A naval survey squadron needs an untethered underwater vehicle that searches the deep seabed with sonar, then lies there and listens. Towed bodies tie up a ship and give it away. The squadron's own workshop will build and maintain the vehicles, 20 a year, for its own crews.

The vehicle must cross to its area unaided, hold course, turn on the spot and hover. It must be quiet enough to listen under way. It works in sea water from tropical decks to the deepest plains, and is launched and recovered by a ship's crane. Batteries and sensor connections must be reachable without stripping the vehicle. If main power fails, or one dry compartment floods, it must come up by itself and float with its antennas clear of the water.

The squadron supplies two hydrophone lines, 3,060 × 54 × 20 mm, one for each flank, and two side-scan arrays, 1,180 × 70 × 30 mm, which look 20° downward. Its other sensors run on nominal 30 V DC.

The workshop machines, cuts and welds metal, and forms and prints plastics. Twenty a year justify no casting dies or injection moulds, and welded structures come out up to about a millimetre off.

| Need | Target or limit |
|---|---|
| Working depth | 6,000 m (600 bar), IP68; dry compartments proved at 750 bar |
| Endurance at 1.5 m/s | 96 h |
| Mean electrical draw at 1.5 m/s | 275 W |
| Listening on the seabed | 4 weeks |
| Change of weight in water, at any depth | 100 N within 30 min |
| Length × width × height | at most 5,500 × 750 × 1,050 mm |
| Mass in air | at most 1,250 kg |
| Crane lift | 2.5 times its weight |

# The design

**Six hundred bar, and what should feel it**

Energy comes first. 275 W for 96 h is 26.4 kWh, so I take twenty packs of 1.5 kWh, 30 kWh in all. At 13.84 kg each they weigh 277 kg. The question is whether they stay dry.

One dry hull is the obvious layout. An aluminium shell 600 mm across needs about 56 mm of wall to carry 600 bar at a sensible stress. Three metres of it weigh about 810 kg and displace about 870 kg of sea. With the packs inside it sinks before it carries a single sensor. So the hull floods, and only what must have air gets a pressure housing. The packs are bought pressure-tolerant and sit in the sea.

Four housings remain: control electronics, ballast pump, ballast tank and sonar processing. Each tube is 7075-T6, 236 mm outside and 192 mm in the bore. At 750 bar the hoop stress at the bore is 2 × 75 × 118² / (118² − 96²) = 444 MPa. With half of that along the axis, the equivalent stress is 384 MPa, against the 435 MPa I allow for thick 7075-T6. At the ends the bore opens to 194 mm, but there the cap's plug backs the wall. Grade 2 titanium would not corrode, but it yields near 275 MPa, and the same tube already sees 307 MPa at working depth. I accept aluminium with hard anodising, zinc anodes and two O-rings per cap. The proof margin is only 13%, so every housing is tested.

**A frame in bays**

The hydrophone lines need more than 3 m of straight flank. That sets a mid-body of constant section, 600 mm square with 150 mm edge radii, between a rounded nose and a tapered tail. Six cross frames of 12 mm 5052 plate divide it, the first five 720 mm apart. Each of the four equal bays takes five packs across the bottom, one housing above them and foam around the housing. Weight low and foam high keep it upright. Two 6 mm trusses per bay carry the housings and the crane load. On the crane their lower chords are squeezed, and plain plate 100 mm deep would buckle too soon. Plate of 8 mm would weigh 8 kg more, and the tubes inside and the junction boxes outside leave only 2 mm each for it. So the chord is 86 mm deep and has a rib of 10 × 6 mm welded along its outside. That makes it 5,490 / 1,800 = 3 times as stiff sideways for the same weight. The foam beside it has a groove for the rib, and most of its blocks are 4 mm longer to make up the lift.

Laser-cut plate suits twenty a year: no tooling, and windows of any shape. Welding moves it, so the frames are drilled on a jig afterwards, and the housings hang on shims chosen between 0.6 and 1.4 mm.

The foam is rigid syntactic foam of 0.54 g/cm³, routed into blocks. About 640 litres give 640 × (1.025 − 0.54) = 310 kg of lift.

**A skin that shrinks**

ASA sheet can be formed over simple tools, but it shrinks about 0.7% more than the frame at depth and grows 0.3% in the sun. Each mid-body panel is therefore fast at station 4,270 only. Its far end, 3,208 mm away, moves 22 mm. Screwed down along its length it would tear or buckle, so it slides in slots under buttons that leave 0.35 mm of play, and a 12 mm gap at the tail takes the growth. Mast, sail and modem cover stand on spacers through the skin and never clamp it.

**Turning shafts in the deep**

With a dry motor, the sea would push a 20 mm shaft inward with 314 mm² × 60 MPa = 18.8 kN, and the seal would face all 600 bar. I fill the drives with oil instead. Spring compensators hold it 0.21 to 0.34 bar above the sea, so an ordinary lip seal and small ball bearings are enough.

*Propeller.* The frontal area is 0.34 m². With an assumed drag coefficient of 0.15, drag at 1.5 m/s is 59 N, or 88 W of thrust power. At half efficiency from battery to thrust that is 176 W, which leaves about 100 W for electronics. The shaft needs about 3 N m at 450 rpm; the motor gives 8.2 N m. A gearbox would allow a smaller motor, but its noise would reach the hydrophones, so the motor drives directly. Two 7204 bearings take thrust both ways.

*Fins.* Four fins stand on the diagonals. Their tips, 356 mm from the axis, then lie 252 mm out sideways with the fins straight, inside the 300 mm flats; on a plain cross they would stick out 56 mm. Each fin is about 0.06 m². At 1.5 m/s and a lift coefficient of 1 it carries 69 N, and with the force 100 mm off the stock that needs 7 N m. The actuator gives 13 N m through a 100:1 strain-wave set. Its current limit allows 28 N m, above the set's 24 N m rating, so such peaks must stay rare.

*Bow thruster.* Fins do nothing at rest. A tunnel thruster at station 4,320 should give about 55 N through its grilles, on an arm of about 1.8 m.

**Heavier, lighter, and home**

The vehicle shrinks less under pressure than sea water does, so it grows lighter with depth. A piston pump of 0.16 cm³ a turn drives sea water out of a bladder in the tank at any depth. Near the surface it also fills the bladder; deeper, the sea runs in through a regulator at 0.5 litres a minute. At 3,000 rpm, 11.5 litres take 24 minutes and change the weight by 116 N. Against 600 bar it needs 60 MPa × 0.16 cm³ / 2π = 1.5 N m, about 2.0 with losses; the motor gives 2.2.

For emergencies, two steel blocks of 13 kg hang on permanent magnets, and coils fed by the beacon's own battery let them go. They free about 23 kg in water. A flooded housing takes in 14 litres, or 14.4 kg. One block hangs near each end, so that the vehicle comes up level. Keeper screws hold them on deck.

**Wiring, building, opening up**

Each set of five packs feeds a fused junction box, and two 30 A feeds reach the control housing. All drives together may draw 1,800 W, the whole 60 A, so the pump runs only while propeller and thruster rest. Cables lie in combs under the housings and meet them in wet-mate plugs. Oil hoses run from the compensators to the tail and the thruster's pod.

Tubes, caps and shafts are turned. The propeller, the guard ring round it and the sensor covers are printed in PA12, because their curves would otherwise need moulds.

The frame is welded and painted first. Tail and nose get their foam, then tail drive, thruster and battery modules follow. The tested housings come in from above, and after their cables the remaining foam, the deck beam, the sail and the skin. Fins and propeller go on last. For service the bilge panels come off with nothing else moved. In the two middle bays a battery module then slides out to port, once the side-scan cradle there is unscrewed. In the two end bays foam stands in its way, and in one piece it would come out only after hydrophone line, deck panel and flank rail. So the port foam there is parted above the packs. Its lower block hangs on two screws that are reached from below, and comes off before the module.

**Against the brief**

- Depth: 384 of 435 MPa at proof by calculation; each housing to be tested.
- Endurance: 30 kWh / 275 W = 109 h with new packs, if the draw holds. The 96 h take 88% of their charge, so whether cold and aged packs still meet it isn't shown. Their capacity at seabed temperature has to be measured, and sets the age at which they are changed.
- Mean draw of 275 W: rests on the assumed drag, and on 100 W for electronics. Computer, sonar processor, switch, navigator, forward sonar and water probe take about 95 W of that at their ratings; fins, modem and hydrophone lines have yet to be added up. The whole is to be tested.
- Supply: 30 V, met.
- Seabed listening: an estimated 18 W takes 12 kWh in four weeks, which leaves 65 h of running on the same charge, not 96; the 18 W is to be tested. Both in full take 38.4 kWh, so six more packs. With their foam they weigh about 120 kg, which on my tally of 1,090 kg leaves only 40 kg for all other changes. Even stacked in two layers they lengthen the hull by 3 × 136 = 408 mm; with about 350 mm for a second side thruster, whose flange alone takes 330, that passes the 500 mm to spare. Does the squadron need both on one charge, and would it take a longer hull for that?
- Weight change: 116 N in 24 min without leakage, against 100 N in 30 min, met by calculation if the pump's losses are as assumed; flow and motor torque at 600 bar are to be tested.
- Size: 5,000 × 644 × 934 mm over arrays, sail and belly cover, and up to about 728 mm wide and 962 mm high with the fins against their 30° stops, within 5,500 × 750 × 1,050 mm, met.
- Mass: I carry 980 kg as the design figure. My tally of pieces comes nearer 1,090 kg. Both are within the limit of 1,250 kg; the scale decides.
- Lift: the centre of mass lies only about 53 mm ahead of the aft eye, which so takes 93% of the load. At 1,250 kg and 2.5 g that is 28.4 kN, or 85 MPa beside its hole. Some 35 kg more in the tail would bring the centre of mass behind that eye and tip the vehicle on the crane, so with the changes aft the eyes must be set anew, one to each side of it and clear of the sail, which covers the next frame aft. Without ribs the trusses' lower chords should buckle near 3 g, too close to 2.5 for a load above a deck crew. With them they should take 3 times as much, about 9 g; to be tested.
- Crossing and holding course: 96 h at 1.5 m/s is 518 km; how straight fins and navigator keep it is to be tested.
- Turning on the spot and hovering: a single side thruster also pushes the bow sideways, so the vehicle drifts as it turns, and at rest only ballast holds its depth. Missed until a second side thruster is fitted in a short bay of its own ahead of the tail, where no boom crosses its tunnel; holding depth is to be tested.
- Access: most sensors unplug from outside, and all four battery modules come out to port with the bilge panel and one cradle or foam block off, met for these. Missed for the side-scan arrays and the navigator: their moulded cables plug in at housing caps under the deck foam, so each of these cables needs an in-line plug within reach behind a bilge panel.
- Quiet running: to be tested.
- Emergency return: met by calculation on ordinary dives, missed in two cases. Lying on the bottom at 6,000 m takes two or three extra trim plates, which use up the reserve for a flooded housing. With the tank full and the control housing flooded, it floats about 10° nose-up with its antennas under water. So the seabed plates must hang on the drop weights and fall with them, and the tail's drop weight must grow, with foam aft to carry it and the second thruster. The tail is full, so that foam must go round the thruster's tunnel in the new bay; a flotation sum has to give the sizes, within 5,500 mm.

I haven't yet drawn the second thruster and its bay, the eyes' new places, or the seabed plates, tail drop weight, foam aft and in-line plugs into the model that follows. All of them hold up its release. The six more packs aren't in it either, and wait for the squadron's answer.

design.py (build123d, millimetres) builds the pieces and their assembly, and ends with product, the parts list, where each made piece names the folder of its shop programs. Its other words: bodies: what moves as one, the first standing still; joins: how the copies of a body hold; joints: a tree, each at 0 in the pose drawn; couples: gears, screws, belts and cables; cables: drawn only; order: each copy with the way it comes from, and how far; show: about six seconds of the product at work; yearly: how many are made in a year; spec: the ratings, loads, sizes and flows of such a product; drives: what moves each axis; balances: it walks, flies, swims or balances; unit: two parts of one bought reducer or screw. Part 1 of 6:

FILE: design.py
"""Deep-diving autonomous underwater vehicle: a flooded frame with hard-anodised housings, oil-filled packs and drives, foam and a thin skin."""

from bisect import bisect
from collections import namedtuple
from functools import cache
from math import asin, ceil, cos, degrees, floor, hypot, pi, radians, sin, sqrt, tan

from build123d import *


# Hull. Stations (x) run forward from the spinner's tip; heights count from the hull's axis; port is +y.
AXIS_Z = 336
HALF, CORNER = 300, 150
SKIN = 6
INNER = HALF - SKIN
TAIL_SEAM, NOSE_SEAM, SEAM_GAP = 1050, 4500, 0.4  # seams
SKIN_ANCHOR, SHRINKS, GROWS = 4270, 0.007, 0.003  # each panel is fast at this station and slides elsewhere, by these shares of its size at 600 bar and in the sun
SKIN_X = (TAIL_SEAM + 12, NOSE_SEAM - 1)  # with room for the panels and the tail to grow toward each other
FLANK_SEAM = 2  # deck and bilge panels end under the flank arrays, where they slide round the hull
SKIN_PLAY, BUTTON_D, BUTTON_H, BUTTON_SLEEVE = 0.35, 28, 3.5, 8  # a button is screwed down on its sleeve, and leaves the skin this play under its head
BUTTON_SLOT, TAIL_BUTTON_HOLE, NOSE_BUTTON_HOLE, STOCK_WAY = 10, 18, 12, 24  # room to slide in
DECK_SPACER, ARRAY_SPACER = (6.4, 19, SKIN + SKIN_PLAY), (6.4, 12, 8)  # what stands on the skin is screwed down on these, and doesn't pinch it
THREAD_INSERT = (5, 8, 10)  # inner thread, outer thread and length, for the screws that come out at every service
FAIRING_WALL, LAND, SEAM_SCREW = 5.3, 30, 18  # wall, lap on the beams and screw line of nose and tail
NOSE_LENGTH, NOSE_RIM, NOSE_PLAN, NOSE_SIDE = 468, 104, 2.35, 2.75  # to the port's rim; fullness from above and from the side
NOSE_DRAFT = 1.3
TAIL_END, TAIL_RUN, TAIL_TAPER, TAIL_FULL = 200, 880, 250, 1.8
BEAM_ROW = 25  # skin screws to each side of the centre line
VENT_Y, VENT = 90, (120, 8)  # flood slots in deck and belly

# Fittings on the skin
GRILLE_X, GRILLE_GAP_D, GRILLE_D, GRILLE_T = 4320, 278, 254, 15
GRILLE_SLOTS, GRILLE_SLOT, GRILLE_SLOT_R = 8, 6, (12, 114)
GRILLE_BOLT_R, GRILLE_TURN, GRILLE_LUG = 119, 22.5, (30, 20, 15)  # it comes off from outside, from four lugs in the tunnel
STRIP_X, STRIP_H, STRIP_T, ISOLATOR_T = (1095, 4155), 54, 20, 2
STRIP_MID = sum(STRIP_X) / 2
STRIP_CABLE_X, STRIP_SLIDE = 4132, 18  # it goes on over shoulder screws and slides forward
SHOULDER, SHOULDER_HEAD, SHOULDER_THREAD = (8, 12), (13, 5.5), (6, 11)  # ISO 7379
SCAN_X, SCAN_TILT, SCAN_TOP, SCAN_LOW = (2005, 3197), 20, -103, 20.5  # recess; its lower edge in degrees round the bilge
SAIL_X, SAIL_L, SAIL_W, SAIL_H, SAIL_FULL, SAIL_DRAFT = 1818, 660, 240, 298, 0.86, 2
SAIL_WALL, SAIL_BASE_T, SAIL_SPLAY = 3, 20, 20  # the two aft screws are splayed, so that a driver passes key plug and mast
SAIL_SLIDE, SAIL_WASHER = 3, (6.4, 18, 1.6)  # the sail's base is fast at its middle screw, and slides so far each way under the washers of the others
MAST_X, MAST_D, MAST_TOP = 1212, 44, 570
MAST_FOOT_END, MAST_FOOT_W, MAST_FOOT_H = 1370, 70, 70
MAST_SOCKET = 34  # floor under the mast
KEY_X, KEY_GRIP, KEY_BLOCK, KEY_SCREW_X = 1425, 30, (56, 24, 20), 18  # the key plug stands free on the deck, between mast and sail
HUMP_X, HUMP_W, HUMP_H, HUMP_RAMP = (3900, 4235), 104, 110, 125
BUMP_X, BUMP_D, BUMP_H = 4046, 170, 36
COVER_WALL, COVER_SEAT, BEZEL_SEAT, WASHER_ROOM = 4, 8, 8, 13  # wall, what stays under the screws' heads, and their counterbores
AIR_HOLE, AIR_GROOVE = 6, (4, 2)  # they let the air out of sail, hump, bump and sensor tube as the hull floods
BEZEL_D, BEZEL_H, BEZEL_BAR, BEZEL_DISH_D, LENS_Z, LENS_D = 206, 32, 22, 176, 46, 58
BROW_T, BROW_ARC = 6, 140
FIN_X, FIN_TIP, FIN_APEX, FIN_HEEL_X, FIN_T = 500, (292, 356), (835, 343), 318, 28  # stock's station; corners as (station, radius)
FIN_FLAT, FIN_EDGE, FIN_GAP, FIN_RANGE, FIN_STOP = (450, 660), 5, 6, 25, 30
RING_X, RING_D, RING_T = (70, 160), 316, 12
PROP_D, PROP_BLADES, PROP_PITCH = 284, 3, -260  # left-handed, so that running ahead tightens the spinner
PROP_HUB_X, PROP_HUB_D, SPINNER_NOSE = (67, 117), 80, 54

# Frame
FRAME_PITCH, FRAME_T, FRAME_PLAY, FRAME_RIM = 720, 12, 0.3, 36
FRAME_RELIEF = 3  # the skin lies on the beams alone, and has this room to shrink round the frames
FRAMES = [TAIL_SEAM + FRAME_PITCH * k for k in range(5)] + [NOSE_SEAM]
BAYS = [x + FRAME_PITCH / 2 for x in FRAMES[:4]]
BOW_BAY, BOW_L, BAY_L = (FRAMES[4] + FRAMES[5]) / 2, FRAMES[5] - FRAMES[4] - FRAME_T, FRAME_PITCH - FRAME_T
BEAM_T, DECK_W, KEEL_W, RAIL_W, RAIL_Y, FLANK_RAIL_W, FLANK_RAIL_END = 10, 100, 100, 40, 130, 50, 4100
BEAM_IN, BEAM_X, KEEL_END, DECK_BOLT_Y = INNER - BEAM_T, (TAIL_SEAM - LAND, NOSE_SEAM + LAND), FRAMES[4] + FRAME_T / 2, 35
TRUSS_Y, TRUSS_T, TRUSS_Z, TRUSS_WEB, BOW_TRUSS_LOW = 120, 6, (-87, 283), 20, -200
TRUSS_CHORD, TRUSS_RIB = 86, (6, 10)  # the lower chord is in compression when the vehicle hangs from its eyes, and has a rib (thickness, height) so that it doesn't buckle
TRUSS_RIB_Z = TRUSS_Z[0] + TRUSS_CHORD / 2
FLOOR_T = 8
LUG_FRAMES, LUG_BASE, LUG_BASE_Z, LUG_BOLTS, LUG_W, LUG_EYE, LUG_EYE_Z = FRAMES[2:4], (224, 56), 255, (-98, -68, 68, 98), 54, 26, 318  # a lifting eye to each side of the centre of mass
PLATE_BOLTS, END_RODS = [(y, z) for y in (141, -141) for z in (75, -75)], [(141, 125), (-141, -125)]
TROUGH = (36, 254)  # cable way under the deck beam: width and floor
BOOM_D, BOOM_WALL, BOOM_PLATE = 80, 6, (330, 200)
SENSOR_TUBE_D, SENSOR_TUBE_WALL, SENSOR_PLATE_X, SENSOR_FLANGE, BEZEL_SCREW_Y = 180, 3, 4930, (70, 4), 66
KEEL_SCREWS = [TAIL_SEAM + 60] + [x + s * 170 for x in BAYS for s in (-1, 1)] + [FRAMES[4] - 22]
DECK_SCREWS, RAIL_SCREWS = [KEEL_SCREWS[0], 1470, *KEEL_SCREWS[4:-1], NOSE_SEAM - 22], [NOSE_SEAM - 22]  # those that let the skin slide
*STRIP_STUDS, STRIP_LOCK = [1140 + 420 * k for k in range(8)]
MAST_SCREWS, SAIL_BOLTS, HUMP_SCREWS = (MAST_X + 50, MAST_X + 120), (SAIL_X - 250, SAIL_X - 100, SAIL_X + 145), (3975, 4200)
SAIL_CABLE_X, CONE_SCREW = 1790, 16
SAIL_HOLE, CABLE_HOLE, LEAD_HOLE, BOSS_D = 40, 30, 24, 22  # ways for the sail's four cables, for a power plug and for a signal plug, and the moulded cable boss of a sensor
GROMMETS = {"deck": (SAIL_HOLE, 32, BEAM_T), "tunnel": (CABLE_HOLE, 11, 11), "hose": (14, 9, 10), "boom": (14, 9, 7), "main": (12, 9, 14), "fin": (6, 4, 9.5)}  # hole, bore, grip

# Foam
FOAM_HALF, FOAM_TOP, FOAM_LOW, FOAM_L, TOP_FOAM_L, TOP_FOAM_LOW = 292, 283, -80, 696, 652, 100
BILGE_Y, BILGE_LOW, BOW_FOAM_L = 196, -268, 156
SIDE_FOAM_L, BILGE_SCREW, BILGE_POCKET = 700, (230, -108), 22  # the bilge foam's screws go in from below: their y, the height of their seats, and the way to them
TUNNEL_FOAM_L, TUNNEL_FOAM_LOW, BOW_TOP_FOAM_T, TUNNEL_RODS = 320, 195, 100, (-100, 100)
ROD_X, ROD_Z, ROD_SEAT, ROD_POCKET, BOW_RODS = 220, 228, 238, 36, [4020, *(GRILLE_X + x for x in TUNNEL_RODS)]
ROD_HOLE, TOP_FOAM_HOLES = 14, (11, 16)  # they leave the foam room to shrink between its rods; a top block is located by its aft rod
SLAB_T, SLAB_STEP, SLAB_PLAY, TAIL_SLABS, NOSE_SLABS = 90, 15, 8, 5, 3  # the slabs follow the fairings in steps
SLAB_DISC, SLAB_DISCS, SLAB_SPRING_FREE, SLAB_SPRING_L = (10.2, 28, 1.5), 15, 33, 26  # disc springs in series keep the slabs clamped as they shrink at depth: bore, outside and sheet; count; heights
SLAB_WASHER = (10.5, 30, 2.5)  # ISO 7093

# Batteries: five packs lie across each bay
PACK, PACK_R, PACK_PITCH, PACK_BOSS, PACK_BOSS_Y = (133, 381, 159), 9, 136, (24, 12), 176
TRAY, TRAY_POCKET = (700, 398, 15), 3
TRAY_SLIDE = 3  # a tray is located by its middle pack, and has this room to shrink and grow past the other packs and all the screws
PACK_Z = -BEAM_IN + TRAY[2] - TRAY_POCKET
JUNCTION, JUNCTION_FOOT = (200, 32, 32), 100  # the box stands on the middle pack, outside the port truss, so that a module slides out whole
TERMINAL_CAP, TERMINAL_SCREW_X, TERMINAL_PLAY, TERMINAL_PACKS = (64, 32, 20), 22, 0.2, (-2, -1, 1, 2)  # each other pack has a cap of its own, on slack leads

# Pressure housings, one in each bay. At the proof pressure of 750 bar the tube's bore sees 384 MPa and a cap 380, of the 435 that thick 7075-T6 bears
HOUSING_Z, HOUSING_D, HOUSING_BORE, TUBE_L, PUMP_TUBE_L = 40, 236, 192, 544, 420
TUBES = {"control": TUBE_L, "pump": PUMP_TUBE_L, "tank": TUBE_L, "payload": TUBE_L}
SEAT_D, SEAT_L, CAP_T, PLUG_L, CAP_BOLT_R = 194, 24, 28, 22, 108
PORTED_PLUG_L = 40  # a cap with ports is thicker, for what they take from it
CAP_CORD, CAP_GROOVES, CAP_GROOVE = 3.53, (5, 13), (2.8, 4.8)  # cord; where the grooves start; their depth and width
SIGNAL, POWER = 11.11, 15.88  # ports are 7/16-20 UNF and 5/8-18 UNF
PLUG_END, HOSE_END = 56, 22  # how far a mated plug and a fitting stand out
STUD = {SIGNAL: (12, 16), POWER: (16, 22)}  # its length, and the size of its hexagon and body
PORTS, TOP_PORT, WATER_PORT_X = [(x, y) for y in (-20, 12, 44) for x in (-51, -17, 17, 51)], 72, 17
CAP_PORTS = {
    "control": dict(zip(("fins", "feed 2", "feed 1", "main", "link", "navigator", "pump", "thruster", "key", "sail", "mast", "compensator"), PORTS), probe=(0, TOP_PORT)),
    "pump": {"pump": PORTS[11], "sea": (-WATER_PORT_X, TOP_PORT), "tank": (WATER_PORT_X, TOP_PORT)},
    "tank": {"tank": (0, 0)},
    "payload": dict(zip(("link", "starboard scan", "port scan", "compensator", "starboard array", "camera", "sonar", "port array", "modem"), PORTS)),
    "blind": {"vacuum": (0, 60)},
}
POWER_PORTS, WATER_PORTS, LEAK_PROBE_Y, LEAK_PROBE = ("feed 1", "feed 2", "main", "thruster", "pump", "fins"), ("sea", "tank"), -87, (10, 12)
HANGER_T, HANGER_BOLTS, HANGER_SCREW_Z, HANGER_WINDOW = 20, [(86, 30), (-86, 30), (34, -86), (-34, -86)], (30, -50), 144
SHIM_T, SHIM_L = 1, 130  # chosen from 0.6 to 1.4 thick, to suit the frame as welded
LANES, LANE_W, LANE_Z = (46, 84, 103), 14, (-66, -84)  # the inner lane has only the lower place
RACK_W, RACK_T, RACK_Y, RACK_BOLTS = 164, 6, -42, [(30, -66), (-30, -66)]
RACK_TAB, RACK_BEND, RACK_FOOT_T = (90, 36), 9, 10
SPACER_H, BOARD_T = 8, 1.6
POWER_BOARD, LISTENING_BOARD, BOARD_INSET = (190, 150), (120, 80), 5
POWER_PLUGS = {"feed 1": (-72, -34), "feed 2": (-72, -8), "main": (72, -50), "pump": (72, -26), "thruster": (72, -2), "fins": (28, 40), "hotel": (-34, 36), "link": (-64, 54),
               "sail": (-84, 36), "key": (-84, 54), "leak": (-76, 68), "feed 1 bus": (-62, -69), "feed 2 bus": (-40, -69), "main bus": (80, 22), "pump bus": (80, 36), "thruster bus": (80, 50)}
LISTENING_PLUGS = {"starboard": (-48, 20), "port": (-48, -20), "processor": (48, 0)}
BRANCHES, FUSE_X, FUSE_PEG = {"main": "40A", "pump": "30A", "thruster": "20A"}, 51, 2.4  # the big fuses, and the holes for their holders' pegs
POWER_BOARD_X, LISTENING_BOARD_X = 165, 288  # along the rack from its cap, as are the units below: x, y, length, width, height
DRIVES, COMPUTER = [(305, y, 80, 60, 28) for y in (42, -42)], (405, 0, 110, 100, 45)
PROCESSOR, SWITCH = (140, 0, 160, 130, 70), (400, 0, 80, 110, 30)
PUMP_DRIVE, VALVE, VALVE_BOLT_R = (115, -56, 64, 48, 28), (44, 80, 40), 17
PUMP_BRACKET_X, PUMP_BRACKET, PUMP_AXIS, PUMP_BOLT = 190, (60, 88, 100, 4), 48, 35
PUMP_MOTOR, PUMP, PUMP_SHAFT = (76, 110), (50, 80), (10, 26)
PUMP_PILOT, PUMP_FLANGE_T = 22, 8
VALVE_COIL = (18, 22)
VACUUM_SENSOR, VACUUM_SENSORS = (16, 14), {"control": (405, 68), "pump": (170, -68), "payload": (240, 70)}  # its size, and its place on each rack
BLADDER = (190, 450, 2.5)  # as it is when full: diameter, length and wall
ANODE, SMALL_ANODE = (50, 12, 10), (40, 12, 6)  # diameter, height and screw
PORTED_ANODE, FRAME_ANODE = (0, -51), (-222, -218)  # under a cap's ports, and on the frames behind the starboard bilge panel

# In the sail
PROBE, BEACON, MAGNET_SWITCH, COUPLER = (230, 0, 140, 50, 50), (90, 0, 80, 80, 190), (-20, 95, 50, 24, 40), (0, -86, 130, 26, 130)
INTAKE_D, INTAKE_L = 12, 19  # the probe draws from the free stream, through the sail's leading edge

# Bow
TUNNEL_D, TUNNEL_L, TUNNEL_FLANGE, TUNNEL_FLANGE_BOLT = 298, 2 * (INNER - FRAME_RELIEF), (330, 10), 135
NAV_D, NAV_BODY_D, NAV_HEAD_D, NAV_TOP, NAV_BOLT_R, BUMP_BOLT_R = 204, 168, 112, -45, 93, 70
MODEM_X, MODEM_D, MODEM_BOLT, MODEM_L, SENSOR_L = 4125, 60, 40, 110, 140
COMPENSATOR, EAR, LEVEL_LEAD, BOW_EAR, TAIL_EAR_Y, HOSE_X = (110, 104), 66, (27, 14), (4040, -140), 117, 880
SCAN, SCAN_ORIGIN, CRADLE_W, CRADLE_T, CRADLE_LEGS, CRADLE_SLOPE = (1180, 70, 30), (242.7, -125.1), 78, 3, (39, 66), 15
CRADLE_L, CRADLE_BOLT, SCAN_BOLT, SCAN_CABLE_X, SCAN_BOSS = 2 * FRAME_PITCH + 20, 20, 500, 2450, 12
SCAN_SLIDE = 6  # the array is fast at its aft screw, and slides so far to each side at the other

# Ballast. One drop weight hangs under the tunnel and one in the tail; they fall together, so that the vehicle comes up level
DROP, DROP_PIN, DROP_PIN_X, RELEASE, RELEASE_BOLT, RELEASE_BOSS = (140, 200, 60), (10, 80), 50, (70, 40), 25, 10
DROP_SEAT, KEEPER = DROP[2] + RELEASE[1], (10, 70)  # from a weight's underside to its magnet's back; the screw that keeps it on deck
TAIL_DROP_X, TAIL_DROP_TILT, DROP_HATCH, DROP_NOTCH = 930, 6, (152, 208, 4), (220, -150)  # it lies flush with the belly; its opening in the tail half, and in the foam
SHELF_W, SHELF_AFT, SHELF_TOP, SHELF_BEND, SHELF_BOLTS = 90, -70, -112, 12, [(25, -132), (-25, -132)]
TRIM, TRIM_ROD_Y, TRIM_PLATES = (160, 70, 16), 20, (0, 1, 3)  # on the port and starboard tail rods, and at the bow: level, and 4 kg light at the surface with the tank empty

# Tail hub and main drive; lengths are stations
HUB_HALF, HUB_X, HUB_BORE, HUB_WALL, HUB_BOLT = 50, (370, 566), 76, 20, 38
HUB_FLANGE_T, HUB_CORNER_R, HUB_WINDOW, LEAD_IN = 12, 70, 48, 1
HUB_DOWELS, HUB_DOWEL, HUB_ANODE, HUB_BLEED = [(43, 22), (-43, -22)], (6, 24), (-78, 27), (-78, -14)  # the last two count from a stock
ACCESS_D, MOTOR_PLUG, MOTOR_PLUG_X = 14, (18, 40), 460  # the plug is mated through the hub's windows
MAIN_MOTOR = (115, 87, 72, 50, 6.5, 24)  # stator, its bore, rotor's bore, stack, end windings, slots
MOTOR_NOSE_D, MOTOR_CASE_D, MOTOR_FLANGE_D, MOTOR_BOLT_R, MOTOR_SEAT_D = 68, 127, 150, 69, 117
STACK_X, BEARING_PLATE_X, LEAD_WAY_R = 279, (346, 360), 30
CARRIER_X, CARRIER_BOLT_R, RING_HUB_X = (131, 143), 28.5, 123
THRUST_BEARING, TAIL_BEARING, THRUST_X = (20, 47, 14), (20, 42, 12), 151  # 7204 pair, matched face to face, and 6004
MOTOR_NOSE_X = CARRIER_X[1] + 0.5  # the carrier's flange stands clear of the case, so that its spigot clamps the pair's outer rings
SHAFT_END, PROP_THREAD, PROP_SEAT_D, PROP_KEY, SPINNER_SEAT, SPINNER_BORE = 26, 12, 16, (5, 36), 50.1, 40
MAIN_SEAL, FIN_SEAL, POD_SEAL, SEAL_DEPTH = (20, 35, 7), (16, 30, 7), (12, 22, 7), 7.3
MAIN_SLEEVE, POD_SLEEVE = (16, 20, 20), (10, 12, 12)  # hard tracks for the seals' lips
SHAFT_D, ROTOR_SEAT_D, CORD, CORD_GROOVE = 28, 24, 2, (1.55, 2.7)  # O-ring cord, and its groove's depth and width
K5, SHRINK_FIT = 0.008, 0.07  # by which the bearings' journals, and the seat of the rotor's hub, are larger than their bores

# Fin actuator; z counts outward from the hub's face
CAN_D, CAN_FLANGE_D, CAN_SPIGOT_D, CAN_BOLT_R, CAN_TOP, CAN_CEILING = 70, 96, 68, 42, 149, 106
SPLINE_D, SPLINE_W, SPLINE_BOLT_R, SPLINE_Z, CUP_D, CUP_Z, CUP_BOLT_R = 60, 6.5, 27, 71.6, 43.18, 93, 9.5  # strain-wave set 17
CAN_FLANGE_Z, CAN_SPIGOT_L, CUP_ROOM, CAN_SLEEVE = (62, 70), 8, 23, (61, 76)  # the can is parted just under the spline's seat
CUP_BORE, CUP_BOSS_D, CUP_BOSS_T, SPLINE_HOLE = 11, 27.2, 0.084 * CUP_D, 3.5
GENERATOR_HUB, GENERATOR_BORE, SET_FLAT, SET_FLAT_L, SET_TURN = (18.8, 4.6), 8, 0.5, 4, 30
TIES, TIE_TURN, TIE_L, TIE_THREAD = 12, 15, 65, 10
FIN_MOTOR, FIN_STACK_Z, FIN_RATIO = (40, 26, 17, 16, 4, 12), 31.5, 100
FIN_BEARING, FIN_BEARING_Z, CARTRIDGE_Z, END_PLATE_Z = (10, 19, 5), (18, 52.5), 23, 15  # 6800
FIN_SPRING, POD_SPRING = (15.3, 18.6, 0.25, 1), (23, 27.6, 0.3, 1.4)  # wave washers: bore, outside, sheet, working height
STOCK_D, STOCK_TOP, STOCK_FLANGE_D = 16, 255, 45
STOCK_BEARING, STOCK_BEARING_Z, STOCK_CLIP_Z = (17, 26, 5), (CAN_CEILING, 134), 139.1  # 6803
STOP_R, STOP_PIN, STOP_SEAT = 18, (5, 16), 9
FIN_PINS, FIN_PIN_D, DRIVER_D, DRIVER_BOLT_R, DRIVER_PLUG_X, MOTOR_PLUG_Y, LEAD_R = (200, 238), 5, 56, 24, 17.5, 7, 15
ROD_D, ROD_LOW, ENCODER_ROD_L = 4, 11, 89

# Bow thruster pod; z counts from the case's mouth toward the propeller
POD_MOTOR, POD_D, POD_SEAT_D, POD_COVER_T = (85, 63, 51, 23, 5.5, 18), 100, 87, 14
POD_BEARING, POD_BEARING_Z, POD_STACK_Z, POD_NOSE = (12, 28, 8), (2, 55), 24, 73  # 6001
RETAINER, RETAINER_BOLT_R, POD_SHIM = (24.5, 50, 3), 19.5, (10, 16, 1)  # they hold the propeller-side bearing's outer and inner ring against their shoulders
POD_PORT_R, POD_HUB_Z, POD_SHAFT_D, POD_KEY = 27, (78, 114), 10, (3, 25)
POD_Y, POD_BOLT_R = sum(POD_HUB_Z) / 2, (POD_D + POD_SEAT_D) / 4
POD_THREAD, POD_END, POD_CABLE_Y, POD_HOSE_Y, STRUT_STUD = 8, 127, 200, 165, 13
THRUSTER_D, THRUSTER_BLADES, THRUSTER_PITCH, STRUT_D = 150, 5, 120, 14
THROAT_D, THROAT_L, THROAT_MOUTH = 154, 30, 8


# Features that many pieces share

UP = (Align.CENTER, Align.CENTER, Align.MIN)
DOWN = (Align.CENTER, Align.CENTER, Align.MAX)
PITCH = {3: 0.5, 4: 0.7, 5: 0.8, 6: 1, 8: 1.25, 10: 1.5, 12: 1.75, SIGNAL: 1.27, POWER: 1.411}  # ISO coarse, and UNF
CLEARANCE = {3: 3.4, 4: 4.5, 5: 5.5, 6: 6.6, 8: 9, 10: 11}
Bore = namedtuple("Bore", "at along d depth kind through sink pilot", defaults=(0,))


def plain(at, along, d, depth, through=True):
    return Bore(tuple(at), tuple(along), d, depth, "plain", through, 0)


def reamed(at, along, d, depth, through=False):
    return Bore(tuple(at), tuple(along), d, depth, "reamed", through, 0)


def tapped(at, along, m, depth, through=False):
    return Bore(tuple(at), tuple(along), m, depth, "tapped", through, 0)


def port(at, along, m, wall):
    """Thread for a bulkhead connector; its core runs on through the wall."""
    return Bore(tuple(at), tuple(along), m, STUD[m][0] + 2, "tapped", False, 0, wall + 1)


def clear(at, along, m, depth):
    return Bore(tuple(at), tuple(along), CLEARANCE[m], depth, "plain", True, 0)


def sunk(at, along, m, depth):
    """Clearance hole with the countersink of ISO 10642."""
    return Bore(tuple(at), tuple(along), CLEARANCE[m], depth, "plain", True, 2.24 * m)


def core(hole):
    """Diameter and depth of the drill that goes before a tap or reamer."""
    if hole.kind == "tapped":
        return round(round((hole.d - PITCH[hole.d]) / 0.1 + 0.01) * 0.1, 1), hole.pilot or hole.depth + 2 * PITCH[hole.d]
    return (round(hole.d - 0.2, 1), hole.depth + 1) if hole.kind == "reamed" else (hole.d, hole.depth)


def drill(holes):
    """Cuts the holes in the part that is being built; blind ones end in the drill's point."""
    for hole in holes:
        r, (d, deep) = hole.d / 2, core(hole)
        mouth = [(hole.sink / 2 + 1, 1), (r, r - hole.sink / 2)] if hole.sink else [(r, 1)]
        end = [(r, -hole.depth - 1), (0, -hole.depth - 1)] if hole.through else [(r, -hole.depth), (d / 2, -hole.depth), (d / 2, -deep), (0, -deep - 0.3 * d)]
        cutter = Solid.revolve(half_section([(0, 1), *mouth, *dict.fromkeys(end)]).face(), 360, Axis.Z)
        add(seat(hole) * cutter.rotate(Axis.Z, 35), mode=Mode.SUBTRACT)


def seat(hole, lift=0):
    """Where a screw stands in this hole."""
    out = -Vector(hole.along)
    return Location(Plane(Vector(hole.at) + out * lift, z_dir=out))


def facing(at, way):
    return Location(Plane(at, z_dir=way))


SOCKETS = {  # the wet-mate sockets that bought units have of their own, and their sizes
    "Mast": ([facing((0, 0, 0), (0, 0, -1))], SIGNAL),
    "Flank array": ([facing((STRIP_CABLE_X - STRIP_MID, 0, 0), (0, 0, -1))], SIGNAL),
    "Modem": ([facing((0, 0, -MODEM_L), (0, 0, -1))], SIGNAL),
    **dict.fromkeys(("Camera", "Forward sonar"), ([facing((0, 0, -SENSOR_L), (0, 0, -1))], SIGNAL)),
    "Beacon": ([facing((-BEACON[3] / 2, 0, z), (-1, 0, 0)) for z in (110, 150)], SIGNAL),
    "Key socket": ([facing((0, 0, HALF - BEAM_IN), (0, 0, 1))], SIGNAL),
    "Water probe": ([facing((-40, 0, PROBE[4]), (0, 0, 1))], SIGNAL),
    "Charging coupler": ([facing((-COUPLER[2] / 2, 0, 60), (-1, 0, 0))], POWER),
}


def sockets(name):
    places, m = SOCKETS[name]
    return [at * Solid.make_cylinder(STUD[m][1] / 2, 34, Plane.XY.offset(-6)) for at in places]


def circle_of(r, count, z, start=0):
    return [(r * cos(a), r * sin(a), z) for a in (radians(start + 360 * k / count) for k in range(count))]


def broken(points):
    """A profile of (r, z) corners; a third number chamfers that corner."""
    out = []
    for before, p, after in zip([points[-1], *points], points, [*points[1:], points[0]]):
        here = Vector(*p[:2])
        out += [tuple(here + (Vector(*q[:2]) - here).normalized() * p[2])[:2] for q in (before, after)] if len(p) > 2 else [p]
    return out


def outline(points, plane=Plane.XY):
    with BuildSketch(plane) as shape:
        with BuildLine():
            Polyline(*points, close=True)
        make_face()
    return shape.sketch


def half_section(points):
    return outline(broken(points), Plane.XZ)


def grooved(r, z, depth, width):
    """Corners of a groove in a profile that runs along radius r toward +z."""
    return [(r, z), (r - depth, z), (r - depth, z + width), (r, z + width)]


def oval(long, wide):
    """Where the end's arc meets the side's in an oval of these half sizes."""
    end = int(wide**2 / long)
    side = (long**2 + wide**2 - 2 * long * end) / (2 * (wide - end))
    return (long - end) * side / (side - end), end * (side - wide) / (side - end)


def strip(corners, radius, thickness, plane):
    """Section of bent sheet, from the corners of its middle line."""
    with BuildSketch(plane) as section:
        with BuildLine():
            FilletPolyline(*corners, radius=radius + thickness / 2)
        trace(line_width=thickness)
    return section.sketch


def inward(curve, wall, x):
    """The radius at x of a line that lies one wall inside a curve of (x, radius) points."""
    line = []
    for (x0, r0), (x1, r1) in zip(curve, curve[1:]):
        step = hypot(x1 - x0, r1 - r0)
        line.append(((x0 + x1) / 2 + wall * (r1 - r0) / step, (r0 + r1) / 2 - wall * (x1 - x0) / step))
    k = min(max(bisect([p[0] for p in line], x), 1), len(line) - 1)
    (x0, r0), (x1, r1) = line[k - 1], line[k]
    return r0 + (r1 - r0) * (x - x0) / (x1 - x0)


def diagonal(wide, high, r):
    return (wide + high - 2 * r) / sqrt(2) + r


def sections(shape, stations, wall=0, turn=0):
    """Rounded rectangles across x, one wall inside the surface whose half width, half height and edge radius shape(x) gives."""
    fine = [stations[0] - 6 + (stations[-1] - stations[0] + 11) * k / 900 for k in range(901)]
    rows = [shape(x) for x in fine]
    curves = [list(zip(fine, column)) for column in zip(*((w, h, diagonal(w, h, r)) for w, h, r in rows))]
    out = []
    for x in stations:
        w, h, across = (inward(curve, wall, x) for curve in curves)
        with BuildSketch(Plane.YZ.offset(x)) as section:
            RectangleRounded(2 * w, 2 * h, min(((w + h) / sqrt(2) - across) / (sqrt(2) - 1), min(w, h) - 0.4), rotation=turn)
        out.append(section.sketch)
    return out



NOSE_STATIONS = [(NOSE_LENGTH - SEAM_GAP) * sin(1.35 * k / 18) / sin(1.35) for k in range(19)]
TAIL_STATIONS = [(TAIL_END - TAIL_SEAM) * (1 - k / 17) - SEAM_GAP * k / 17 for k in range(18)]


def nose_shape(x):
    """x counts forward from the nose seam."""
    lean, u, sizes = tan(radians(NOSE_DRAFT)), max(x, 0) / NOSE_LENGTH, []
    for n in (NOSE_PLAN, NOSE_SIDE):
        rim = (NOSE_RIM + lean * NOSE_LENGTH) / HALF
        sizes.append(HALF * (1 - u**n * (1 - rim**n)) ** (1 / n) - lean * x)
    return *sizes, min(sizes) - (HALF - CORNER) * max(1 - u**2.4, 0) * min(sizes) / HALF


def tail_shape(x):
    """x counts forward from the tail seam, and is negative."""
    u = max(-x, 0) / TAIL_RUN
    half = HALF - TAIL_TAPER * u**TAIL_FULL
    return half, half, half - half * (1 - CORNER / HALF) * (1 - u**1.5)


def nose_holes():
    """Fast on the deck beam, and under buttons on the rails."""
    high = nose_shape(SEAM_SCREW)[1]
    deck = [sunk((SEAM_SCREW, s * BEAM_ROW, high), (0, 0, -1), 5, SKIN) for s in (1, -1)]
    return deck + [plain((SEAM_SCREW, s * RAIL_Y, -high), (0, 0, 1), NOSE_BUTTON_HOLE, SKIN) for s in (1, -1)]


@cache
def make_nose():
    with BuildPart() as nose:
        loft(sections(nose_shape, NOSE_STATIONS))
        loft(sections(nose_shape, NOSE_STATIONS, FAIRING_WALL), mode=Mode.SUBTRACT)
        drill(nose_holes())
    return nose.part


def cone_screw(side):
    """Point on the tail's skin over the ring's hub, and the way into it, for the flank that faces side."""
    x = TAIL_END + CONE_SCREW - TAIL_SEAM
    slope = (tail_shape(x + 1)[0] - tail_shape(x - 1)[0]) / 2
    return Vector(x, 0, 0) + side * tail_shape(x)[0], (Vector(slope, 0, 0) - side).normalized()


def tail_holes():
    """The halves part on a diagonal, under two fins; each covers two flat sides. It is fast on the ring, and slides under buttons on the beams."""
    deck, flank, half = Vector(0, 1, 1).normalized(), Vector(0, -1, 1).normalized(), tail_shape(-SEAM_SCREW)[0]
    line = Vector(round((END_SCREWS[0] - TAIL_END - CONE_SCREW) * (SHRINKS - GROWS) / 2) - SEAM_SCREW, 0, 0)
    buttons = [(deck * half + flank * (s * BEAM_ROW), -deck) for s in (1, -1)] + [(flank * half, -flank)]
    return [plain(line + at, way, TAIL_BUTTON_HOLE, SKIN) for at, way in buttons] + [sunk(*cone_screw(side), 5, SKIN) for side in (deck, flank)]


def stock_ways():
    ridge = diagonal(*tail_shape(FIN_X - TAIL_SEAM)) + 8
    return [plain((FIN_X - TAIL_SEAM, y * ridge, z * ridge), (0, -y, -z), STOCK_WAY, 20) for y, z in ((0, 1), (1, 0), (-1, 0))]


@cache
def make_tail_half():
    with BuildPart() as half:
        loft(sections(tail_shape, TAIL_STATIONS, turn=45))
        loft(sections(tail_shape, TAIL_STATIONS, FAIRING_WALL, 45), mode=Mode.SUBTRACT)
        split(bisect_by=Plane.XY.offset(SEAM_GAP / 2))
        drill(tail_holes() + stock_ways())
    return half.part


def drop_hatch():
    """Opening for the tail's drop weight, seen square to the belly; it leaves more room forward, for the shrinking."""
    with BuildSketch() as hatch:
        with Locations((TAIL_DROP_X - TAIL_SEAM + 2, 0)):
            RectangleRounded(*DROP_HATCH)
    return hatch.sketch


@cache
def make_lower_tail_half():
    with BuildPart() as half:
        add(make_tail_half())
        extrude(Rot(-45, 0, 0) * drop_hatch(), 2 * HALF, mode=Mode.SUBTRACT)
    return half.part


def sliding(x, y, wide, long=0, r=None):
    """Opening in the skin for what stands on the frame at x, as (station, y, length, width, corner radius)."""
    aft, fore = sorted(x + share * (SKIN_ANCHOR - x) for share in (-SHRINKS, GROWS))
    return (floor(aft) + ceil(fore)) / 2, y, ceil(fore) - floor(aft) + (long or wide), wide, r or wide / 2


def sliding_screws(top):
    rows = [(BEAM_ROW, DECK_SCREWS)] if top else [(BEAM_ROW, KEEL_SCREWS), (RAIL_Y, RAIL_SCREWS)]
    return [(x, y) for y, row in rows for x in row]


def skin_openings(top):
    """What is cut from deck or belly; those on the centre line are open to the seam, so that a panel comes off past what stands in them."""
    vents = [(x + FRAME_PITCH / 2, VENT_Y, *VENT, VENT[1] / 2) for x in FRAMES[top:4] if not (top and x == FRAMES[1])]
    screws = [sliding(x, y, BUTTON_SLOT) for x, y in sliding_screws(top)]
    if not top:
        return [*vents, *screws, sliding(BUMP_X, 0, BUMP_D + 4), sliding(GRILLE_X, 0, DROP[1] + 4, DROP[0] + 4, 2)]
    mast = sliding((MAST_X + MAST_SCREWS[1]) / 2, 0, LEAD_HOLE + 2, MAST_SCREWS[1] - MAST_X + LEAD_HOLE)
    lugs = [sliding(x + FRAME_T, 0, LUG_W + 4, FRAME_T + 4, 2) for x in LUG_FRAMES]
    spacers = [sliding(x, 0, DECK_SPACER[1] + 2) for x in SAIL_BOLTS + HUMP_SCREWS]
    return [*vents, *screws, mast, *lugs, *spacers, sliding(KEY_X, 0, STUD[SIGNAL][1] + 2), sliding(SAIL_CABLE_X, 0, SAIL_HOLE + 11), sliding(MODEM_X, 0, 2 * MODEM_BOLT + 14)]


def flank_openings():
    return [sliding(x, 0, SHOULDER_HEAD[0] + 2) for x in (*STRIP_STUDS, STRIP_LOCK)] + [sliding(STRIP_CABLE_X - STRIP_SLIDE / 2, 0, LEAD_HOLE, LEAD_HOLE + STRIP_SLIDE)]


def skin_holes(side, way):
    return [sunk((SKIN_ANCHOR, side * (BEAM_ROW if way > 0 else RAIL_Y), way * HALF), (0, 0, -way), 5, SKIN)]


@cache
def make_skin(side, way):
    """A quarter of the mid-body skin at its stations: to port (1) or starboard (-1), over the deck (1) or round the bilge (-1)."""
    flat, low = HALF - CORNER, radians(SCAN_LOW)
    window = [(HALF - 20, SCAN_TOP), (HALF + 10, SCAN_TOP), *((flat + r * cos(low), -flat - r * sin(low)) for r in (CORNER + 20, CORNER - 20))]
    with BuildPart() as skin:
        with BuildSketch(Plane.YZ.offset(SKIN_X[0])):
            RectangleRounded(2 * HALF, 2 * HALF, CORNER)
            RectangleRounded(2 * INNER, 2 * INNER, CORNER - SKIN, mode=Mode.SUBTRACT)
            with Locations((side * (HALF + SEAM_GAP / 2), way * (HALF + FLANK_SEAM / 2))):
                Rectangle(2 * HALF, 2 * HALF, mode=Mode.INTERSECT)
        extrude(amount=SKIN_X[1] - SKIN_X[0])
        if way < 0:
            extrude(outline([(side * y, z) for y, z in window], Plane.YZ.offset(SCAN_X[0])), SCAN_X[1] - SCAN_X[0], dir=(1, 0, 0), mode=Mode.SUBTRACT)
        with Locations(Location((GRILLE_X, 0, 0), (90, 0, 0))):
            Cylinder(GRILLE_GAP_D / 2, 3 * HALF, mode=Mode.SUBTRACT)
        for face, openings in ((Plane.XY.offset(way * HALF), skin_openings(way > 0)), (Plane.XZ.offset(-side * HALF), flank_openings())):
            with BuildSketch(face):
                for x, y, long, wide, r in openings:
                    with Locations((x, side * y)):
                        SlotOverall(long, wide) if wide == 2 * r else RectangleRounded(long, wide, r)
            extrude(amount=2 * SKIN, both=True, mode=Mode.SUBTRACT)
        drill(skin_holes(side, way))
    return skin.part


BUTTON_TOP = SKIN + SKIN_PLAY + BUTTON_H


def button_profile():
    """Its sleeve stands on a beam, at z = 0."""
    r, sleeve, under = BUTTON_D / 2, BUTTON_SLEEVE / 2, SKIN + SKIN_PLAY
    return [(0, 0), (sleeve, 0, 0.3), (sleeve, under), (r, under, 0.3), (r, under + 1), (r / 2, BUTTON_TOP), (0, BUTTON_TOP)]


def button_holes():
    return [sunk((0, 0, BUTTON_TOP), (0, 0, -1), 5, BUTTON_TOP)]


@cache
def make_skin_button():
    return turned(button_profile(), button_holes())


def blossom(points, *steps):
    """De Casteljau's construction, with a parameter for each of its steps."""
    for t in steps:
        points = [a + (b - a) * t for a, b in zip(points, points[1:])]
    return points[0]


def sail_surface(wall=0, gores=16, tiers=6):
    """A full-shouldered dome on an elliptic plan, in smooth patches."""
    lean, half = tan(radians(SAIL_DRAFT)) * SAIL_H / (SAIL_W / 2), cos(pi / gores)
    curve = [Vector(1, 0), Vector(1 - lean * SAIL_FULL, SAIL_FULL), Vector(SAIL_FULL - lean, 1), Vector(0, 1)]
    patches = []
    for tier in range(tiers):
        profile = [blossom(curve, *[tier / tiers] * (3 - k), *[(tier + 1) / tiers] * k) for k in range(4)]
        for gore in range(gores):
            arc = [Vector(r, 0).rotate(Axis.Z, 360 * (gore + k / 2 - 0.5) / gores) for k, r in enumerate((1, 1 / half, 1))]
            net = [[(p.X * q.X * (SAIL_L / 2 - wall), p.Y * q.X * (SAIL_W / 2 - wall), q.Y * (SAIL_H - wall)) for q in profile] for p in arc]
            patches.append(Face.make_bezier_surface(net, [[weight] * len(profile) for weight in (1, half, 1)]))
    return patches


def foot_of(dome):
    return Wire([edge for patch in dome for edge in patch.edges() if edge.bounding_box().max.Z < 0.01])


def sail_screws(wall=0, high=SAIL_BASE_T / 2):
    """Points round the sail's foot, on the plan that it has at this height, and the way in."""
    shrink = 1 - tan(radians(SAIL_DRAFT)) * high / (SAIL_W / 2)
    long, wide, z, centre = (SAIL_L / 2 - wall) * shrink, (SAIL_W / 2 - wall) * shrink, SAIL_BASE_T / 2, (SAIL_L - SAIL_W**2 / SAIL_L) / 2
    ways = [(cos(radians(SAIL_SPLAY)), s * sin(radians(SAIL_SPLAY))) for s in (1, -1)]
    aft = [((x * (centre - long) - centre, y * (centre - long), z), (x, y, 0)) for x, y in ways]
    return [((x * long, y * wide, z), (-x, -y, 0)) for x, y in ((1, 0), (0, 1), (0, -1))] + aft


def sail_holes():
    vent = plain((50, 0, SAIL_H), (0, 0, -1), AIR_HOLE, 2 * SAIL_WALL)
    intake = plain((SAIL_L / 2, 0, SAIL_BASE_T + PROBE[4] / 2), (-1, 0, 0), INTAKE_D, 4 * SAIL_WALL)
    return [*(sunk(at, way, 4, SAIL_WALL) for at, way in sail_screws()), vent, intake]


@cache
def make_sail():
    with BuildPart() as sail:
        outside, inside = sail_surface(), sail_surface(SAIL_WALL)
        add(Solid(Shell([*outside, *inside, Face(foot_of(outside), [foot_of(inside)])])).fix())
        split(bisect_by=Plane.XY.offset(SEAM_GAP))
        *screws, vent, intake = sail_holes()
        with Locations(*map(seat, screws)):
            CounterSinkHole(screws[0].d / 2, screws[0].sink / 2, 2 * SAIL_WALL, 90)
        drill([vent, intake])
    return sail.part


def pedestal(x0, x1, wide, z):
    with BuildSketch(Plane.XY.offset(z)) as plan:
        with Locations(((x0 + x1) / 2, 0)):
            SlotOverall(x1 - x0, wide)
    return plan.sketch


@cache
def make_hump():
    """Cover of the acoustic modem, with its origin on the modem's axis."""
    x0, x1 = (x - MODEM_X for x in HUMP_X)
    with BuildPart() as hump:
        for wall, mode in ((0, Mode.ADD), (COVER_WALL, Mode.SUBTRACT)):
            with BuildPart(mode=mode) as body:
                extrude(pedestal(x0 + wall, x1 - wall, HUMP_W - 2 * wall, 0), HUMP_H - wall)
                ramp = [(x0 - 1, HUMP_H / 2 - wall), (x0 + HUMP_RAMP, HUMP_H - wall), (x0 + HUMP_RAMP, HUMP_H + 1), (x0 - 1, HUMP_H + 1)]
                extrude(outline(ramp, Plane.XZ), HUMP_W, both=True, mode=Mode.SUBTRACT)
                fillet([e for e in body.edges() if e.bounding_box().min.Z > HUMP_H / 3 and abs(e.center().Y) + abs(e.center().X - x0 - HUMP_RAMP) > 1], 10 - wall)
        for x in HUMP_SCREWS:
            with Locations((x - MODEM_X, 0, 0)):
                Cylinder(10, min(HUMP_H, HUMP_H / 2 * (1 + (x - HUMP_X[0] - 10) / HUMP_RAMP)) - 1, align=UP)
                Cylinder(CLEARANCE[6] / 2, HUMP_H, align=UP, mode=Mode.SUBTRACT)
            with Locations((x - MODEM_X, 0, COVER_SEAT)):
                Cylinder(WASHER_ROOM / 2, HUMP_H, align=UP, mode=Mode.SUBTRACT)
        Hole(AIR_HOLE / 2)  # vent over the transducer
    return hump.part


@cache
def make_bump():
    """Acoustic window, seated on the Doppler log through the skin; z points down from the belly."""
    ball = (BUMP_D**2 / 4 + BUMP_H**2) / (2 * BUMP_H)
    with BuildPart() as bump:
        with BuildSketch(Plane.XZ):
            with BuildLine():
                RadiusArc((BUMP_D / 2, 2), (0, BUMP_H), -ball)
                Line((0, BUMP_H), (0, BUMP_H - COVER_WALL))
                RadiusArc((0, BUMP_H - COVER_WALL), (NAV_HEAD_D / 2 + 2, 14), ball)
                Polyline((NAV_HEAD_D / 2 + 2, 14), (NAV_HEAD_D / 2 + 2, -SKIN), (BUMP_D / 2, -SKIN), (BUMP_D / 2, 2))
            make_face()
        revolve(axis=Axis.Z)
        with Locations(*circle_of(BUMP_BOLT_R, 4, COVER_WALL, 45)):
            Cylinder(5, BUMP_H, align=UP, mode=Mode.SUBTRACT)
            Cylinder(CLEARANCE[5] / 2, COVER_WALL + SKIN, align=DOWN, mode=Mode.SUBTRACT)
        Hole(3)  # drain
        with Locations((0, 0, -SKIN)):
            Box(BUMP_D + 2, *AIR_GROOVE, align=UP, mode=Mode.SUBTRACT)  # vent across the seat
    return bump.part


def mast_foot_holes():
    """For the inserts of the set screws."""
    return [plain((-MAST_FOOT_W / 2, 0, z), (1, 0, 0), 7, (MAST_FOOT_W - MAST_D) / 2) for z in (MAST_SOCKET + 7, MAST_SOCKET + 21)]


@cache
def make_mast_foot():
    """Origin on the mast's axis."""
    with BuildPart() as foot:
        extrude(pedestal(-MAST_FOOT_W / 2, MAST_FOOT_END - MAST_X, MAST_FOOT_W, 0), MAST_FOOT_H)
        fillet(foot.faces().sort_by(Axis.Z)[-1].edges(), 10)
        with Locations((0, 0, MAST_SOCKET)):
            Cylinder(MAST_D / 2 + 0.25, MAST_FOOT_H, align=UP, mode=Mode.SUBTRACT)
        Hole(LEAD_HOLE / 2)
        with Locations(*[(x - MAST_X, 0, MAST_FOOT_H) for x in MAST_SCREWS]):
            CounterBoreHole(CLEARANCE[6] / 2, WASHER_ROOM / 2, MAST_FOOT_H - COVER_SEAT)
        drill(mast_foot_holes())
    return foot.part


@cache
def make_mast():
    """Potted, with its receivers and radios behind their antennas."""
    with BuildPart() as mast:
        Cylinder(MAST_D / 2, MAST_TOP - HALF - MAST_SOCKET, align=UP)
        fillet(mast.edges().sort_by(Axis.Z)[-1], 12)
        add(sockets("Mast"))
    return mast.part


@cache
def make_bezel():
    """Nose port; z points forward from the fairing's rim, y is up."""
    back, spigot = SENSOR_PLATE_X - NOSE_SEAM - NOSE_LENGTH, BEZEL_DISH_D / 2 - 3
    with BuildPart() as bezel:
        with BuildSketch(Plane.XZ):
            with BuildLine():
                Polyline((0, BEZEL_H), (0, back), (spigot, back), (spigot, 0), (BEZEL_D / 2, 0), (BEZEL_D / 2, 2))
                TangentArc((0, BEZEL_H), (BEZEL_D / 2, 2), tangent=(1, 0))
            make_face()
        revolve(axis=Axis.Z)
        with BuildPart():  # brow over the camera
            with BuildSketch():
                SlotArc(Edge.make_circle((BEZEL_DISH_D + BROW_T) / 2 - 0.5, start_angle=90 - BROW_ARC / 2, end_angle=90 + BROW_ARC / 2), BROW_T)
            extrude(amount=BEZEL_H, dir=(0, 0, 1))
            split(bisect_by=Plane((0, BEZEL_DISH_D / 2 - BROW_T, BEZEL_H), z_dir=(0, 2, -5)))
        with BuildSketch(Plane.XY.offset(3)) as dishes:
            Circle(BEZEL_DISH_D / 2)
            Rectangle(BEZEL_D, BEZEL_BAR, mode=Mode.SUBTRACT)
            fillet(dishes.vertices(), 8)
        extrude(amount=BEZEL_H, mode=Mode.SUBTRACT)
        with Locations(*[Plane((0, s * LENS_Z, back), z_dir=(0, 0, -1)) for s in (1, -1)]):
            CounterBoreHole(LENS_D / 2 + 0.4, SENSOR_FLANGE[0] / 2 + 0.4, SENSOR_FLANGE[1])
        with Locations((BEZEL_SCREW_Y, 0, BEZEL_H), (-BEZEL_SCREW_Y, 0, BEZEL_H)):
            CounterBoreHole(CLEARANCE[6] / 2, WASHER_ROOM / 2, BEZEL_H - BEZEL_SEAT)
    return bezel.part


def grille_holes():
    return [sunk(at, (0, 0, -1), 4, GRILLE_T) for at in circle_of(GRILLE_BOLT_R, 4, GRILLE_T, GRILLE_TURN)]

def grille_slots():
    with BuildSketch() as slots:
        with PolarLocations(sum(GRILLE_SLOT_R) / 2, GRILLE_SLOTS):
            SlotOverall(GRILLE_SLOT_R[1] - GRILLE_SLOT_R[0], GRILLE_SLOT)
    return slots.sketch


@cache
def make_grille():
    with BuildPart() as grille:
        Cylinder(GRILLE_D / 2, GRILLE_T, align=UP)
        extrude(grille_slots(), GRILLE_T, mode=Mode.SUBTRACT)
        drill(grille_holes())
    return grille.part


def grille_lug_holes():
    return [tapped((GRILLE_BOLT_R, 0, GRILLE_LUG[2]), (0, 0, -1), 4, GRILLE_LUG[2], True)]


@cache
def make_grille_lug():
    """Cemented into the tunnel's mouth; the origin is on the tunnel's axis."""
    long, wide, high = GRILLE_LUG
    with BuildPart() as lug:
        with BuildSketch():
            with Locations((GRILLE_GAP_D / 2, 0)):
                SlotOverall(2 * long, wide)
            Circle(GRILLE_GAP_D / 2 - 0.05, mode=Mode.INTERSECT)
        extrude(amount=high)
        drill(grille_lug_holes())
    return lug.part


@cache
def make_flank_array():
    """Potted hydrophone line; z points out of the flank. One screw locks it, and it shrinks along the keyhole slots in its back."""
    neck, head, lip = SHOULDER[0] + 0.4, SHOULDER_HEAD[0] + 0.6, SHOULDER[1] - SKIN - ISOLATOR_T - 0.2
    with BuildPart() as array:
        extrude(pedestal(STRIP_X[0] - STRIP_MID, STRIP_X[1] - STRIP_MID, STRIP_H, 0), STRIP_T)
        fillet(array.faces().sort_by(Axis.Z)[-1].edges(), 15)
        for x in (stud - STRIP_MID for stud in STRIP_STUDS):
            for wide, z, high in ((neck, 0, lip), (head, lip, SHOULDER_HEAD[1] + 1)):
                extrude(pedestal(x - STRIP_SLIDE - wide / 2, x + STRIP_SLIDE + wide / 2, wide, z), high, mode=Mode.SUBTRACT)
            with Locations((x + STRIP_SLIDE, 0)):
                Cylinder(head / 2, lip, align=UP, mode=Mode.SUBTRACT)
        drill([sunk((STRIP_LOCK - STRIP_MID, 0, STRIP_T), (0, 0, -1), 6, STRIP_T)])
        add(sockets("Flank array"))
    return array.part


@cache
def make_isolator():
    with BuildPart() as isolator:
        with BuildSketch():
            SlotOverall(STRIP_X[1] - STRIP_X[0] + 6, STRIP_H + 6)
            for x, _, long, wide, _ in flank_openings():
                with Locations((x - STRIP_MID, 0)):
                    SlotOverall(long, wide, mode=Mode.SUBTRACT)
        extrude(amount=ISOLATOR_T)
    return isolator.part


# Fins and propulsor. A fin's z is the radius from the hull's axis, its x counts from the stock

FIN_ROOT = round(diagonal(*tail_shape(FIN_X + 16 - TAIL_SEAM))) + FIN_GAP


def fin_outline():
    """Seen from the side; the root follows the tail, with a square land round the stock."""
    root = lambda x: (x - FIN_X, diagonal(*tail_shape(x - TAIL_SEAM)) + FIN_GAP)
    with BuildSketch() as side:
        with BuildLine():
            Polyline(root(FIN_APEX[0]), (FIN_APEX[0] - FIN_X, FIN_APEX[1]), (FIN_TIP[0] - FIN_X, FIN_TIP[1]), root(FIN_HEEL_X))
            ThreePointArc(root(FIN_HEEL_X), root(FIN_X - 110), root(FIN_X - 40))
            Polyline(root(FIN_X - 40), (-16, FIN_ROOT), (16, FIN_ROOT))
            ThreePointArc((16, FIN_ROOT), root(FIN_X + 180), root(FIN_APEX[0]))
        make_face()
        fillet(side.vertices().sort_by_distance((-16, FIN_ROOT))[0], 8)
        fillet(side.vertices().sort_by_distance((16, FIN_ROOT))[0], 8)
        fillet(side.vertices().sort_by(Axis.X)[0], 4)
    return side.sketch


def fin_section():
    """Seen along the stock: flat in the middle, with arcs to both edges."""
    (aft, fore), t = (x - FIN_X for x in FIN_FLAT), FIN_T / 2
    with BuildSketch() as section:
        with BuildLine():
            TangentArc((aft, t), (FIN_TIP[0] - FIN_X, FIN_EDGE / 2), tangent=(-1, 0))
            Line((aft, t), (fore, t))
            TangentArc((fore, t), (FIN_APEX[0] - FIN_X, FIN_EDGE), tangent=(1, 0))
            mirror(about=Plane.XZ)
            for x, edge in ((FIN_TIP[0], FIN_EDGE / 2), (FIN_APEX[0], FIN_EDGE)):
                Line((x - FIN_X, edge), (x - FIN_X, -edge))
        make_face()
    return section.sketch


def fin_holes():
    pins = [plain((0, FIN_T / 2, HUB_HALF + z), (0, -1, 0), FIN_PIN_D, FIN_T) for z in FIN_PINS]
    return [reamed((0, 0, FIN_ROOT), (0, 0, 1), STOCK_D + 0.05, HUB_HALF + STOCK_TOP + 1 - FIN_ROOT), *pins]


@cache
def make_fin():
    with BuildPart() as fin:
        extrude(Plane.XZ * fin_outline(), FIN_T, both=True)
        extrude(fin_section(), 2 * FIN_TIP[1], both=True, mode=Mode.INTERSECT)
        drill(fin_holes())
    return fin.part


def ring_holes():
    """For the inserts of the tail's screws; z is the station."""
    cone = []
    for side in (Vector(0, 1, 0), Vector(0, 0, 1), Vector(0, -1, 0), Vector(0, 0, -1)):
        at, way = cone_screw(side)
        at += way * (FAIRING_WALL + 0.15)
        cone.append(plain((at.Y, at.Z, at.X + TAIL_SEAM), (way.Y, way.Z, way.X), 6, 12, False))
    return cone


@cache
def make_ring():
    """Ring, four struts behind the fins, and the hub that ends the tail; z is the station."""
    (aft, fore), r, nose = RING_X, RING_D / 2, MOTOR_NOSE_D / 2 + 0.25
    skin = lambda x, wall=0: inward([(s, tail_shape(s - TAIL_SEAM)[0]) for s in range(150, 270, 5)], wall, x)
    lap = TAIL_END + 2 * CONE_SCREW
    with BuildPart() as ring:
        with BuildSketch(Plane.XZ):
            with BuildLine():
                ThreePointArc((r - RING_T, fore - 8), (r - RING_T / 2, fore), (r, fore - 8))
                TangentArc((r, fore - 8), (r - RING_T + 3, aft), tangent=(0, -1))
                Polyline((r - RING_T + 3, aft), (r - RING_T, aft), (r - RING_T, fore - 8))
            make_face()
            with BuildLine():
                Polyline((skin(TAIL_END), TAIL_END - SEAM_GAP), (skin(TAIL_END, FAIRING_WALL + 0.15), TAIL_END - SEAM_GAP), (skin(lap, FAIRING_WALL + 0.15), lap), (nose + 8, lap), (nose, lap - 20),
                         (nose, CARRIER_X[0]), (18, CARRIER_X[0]), (18, RING_HUB_X), (PROP_HUB_D / 2, RING_HUB_X))
                ThreePointArc((PROP_HUB_D / 2, RING_HUB_X), (skin(170), 170), (skin(TAIL_END), TAIL_END - SEAM_GAP))
            make_face()
        revolve(axis=Axis.Z)
        for turn in (45, 135, 225, 315):
            with BuildPart(mode=Mode.PRIVATE) as strut:
                for radius, x, chord in ((nose + 2, 165, 56), (r - RING_T + 4, 140, 28)):
                    with BuildSketch(Plane((radius, 0, x), x_dir=(0, 0, 1), z_dir=(1, 0, 0))):
                        Ellipse(chord / 2, 5)
                loft()
            add(strut.part.rotate(Axis.Z, turn))
        drill([sunk(at, (0, 0, 1), 4, CARRIER_X[0] - RING_HUB_X) for at in circle_of(CARRIER_BOLT_R, 4, RING_HUB_X)] + ring_holes())
    return ring.part


def blade(root, tip, pitch, chord, thick):
    """Blade along x, from elliptic sections that lie on the helix."""
    with BuildPart() as one:
        for f, wide in ((0, 0.75), (0.3, 0.95), (0.6, 1), (0.85, 0.8), (1, 0.4)):
            r = root + (tip - root) * f
            with BuildSketch(Plane((r, 0, 0), x_dir=(0, 2 * pi * r, abs(pitch)), z_dir=(1, 0, 0))):
                Ellipse(chord * wide / 2, thick * (1 - 0.7 * f) / 2)
        loft()
        if pitch < 0:
            mirror(about=Plane.XZ, mode=Mode.REPLACE)
    return one.part


def screw_propeller(d, count, pitch, hub_d, hub_l, chord, thick, shaft_d, key):
    with BuildPart() as propeller:
        Cylinder(hub_d / 2, hub_l)
        one = blade(hub_d / 2 - 5, d / 2 - 1, pitch, chord, thick)
        add([one.rotate(Axis.Z, 360 * k / count) for k in range(count)])
        with BuildSketch():
            Circle(shaft_d / 2 + 0.1)
            Rectangle(shaft_d / 2 + 0.4 * key + 0.5, key + 0.1, align=(Align.MIN, Align.CENTER))
        extrude(amount=hub_l, both=True, mode=Mode.SUBTRACT)
    return propeller.part


@cache
def make_propeller():
    return screw_propeller(PROP_D, PROP_BLADES, PROP_PITCH, PROP_HUB_D, PROP_HUB_X[1] - PROP_HUB_X[0], 44, 12, PROP_SEAT_D, PROP_KEY[0])


def spinner_holes():
    return [tapped((0, 0, SPINNER_SEAT), (0, 0, -1), PROP_THREAD, SPINNER_SEAT - SHAFT_END + 3)]


def spinner_section():
    r, top = PROP_HUB_D / 2, PROP_HUB_X[0] - 0.5
    along, across = oval(SPINNER_NOSE, r)
    with BuildSketch(Plane.XZ) as section:
        with BuildLine():
            TangentArc((0, 0), (across, SPINNER_NOSE - along), tangent=(1, 0))
            TangentArc((r, SPINNER_NOSE), (across, SPINNER_NOSE - along), tangent=(0, -1))
            Polyline((r, SPINNER_NOSE), (r, top), (SPINNER_BORE / 2, top), (SPINNER_BORE / 2, SPINNER_SEAT), (0, SPINNER_SEAT), (0, 0))
        make_face()
    return section.sketch


@cache
def make_spinner():
    """Screws on the shaft behind the locknut; z is the station."""
    with BuildPart() as spinner:
        revolve(spinner_section(), Axis.Z)
        drill(spinner_holes())
    return spinner.part


# Frame. A cross frame's x is the hull's y, its y is the height


def on_cradle(up, out):
    """Hull y and z of a point in the port side-scan cradle."""
    tilt = radians(SCAN_TILT)
    return SCAN_ORIGIN[0] + up * sin(tilt) + out * cos(tilt), SCAN_ORIGIN[1] + up * cos(tilt) - out * sin(tilt)


def frame_holes():
    face = [tapped((y, z, FRAME_T / 2), (0, 0, -1), 10, FRAME_T, True) for y, z in PLATE_BOLTS + END_RODS + [(y, LUG_BASE_Z) for y in LUG_BOLTS] + [FRAME_ANODE]]
    face += [tapped((y, z, FRAME_T / 2), (0, 0, -1), 8, FRAME_T, True) for y, z in SHELF_BOLTS]
    edge = []
    for s in (1, -1):
        edge += [tapped((s * DECK_BOLT_Y, BEAM_IN, 0), (0, -1, 0), 6, 14), tapped((s * BEAM_IN, 0, 0), (-s, 0, 0), 6, 14)]
        for y, z in (on_cradle(up, -CRADLE_T) for up in (CRADLE_BOLT, -CRADLE_BOLT)):
            edge.append(tapped((s * y, z, 0), (-s * cos(radians(SCAN_TILT)), sin(radians(SCAN_TILT)), 0), 6, 16))
    return face + edge
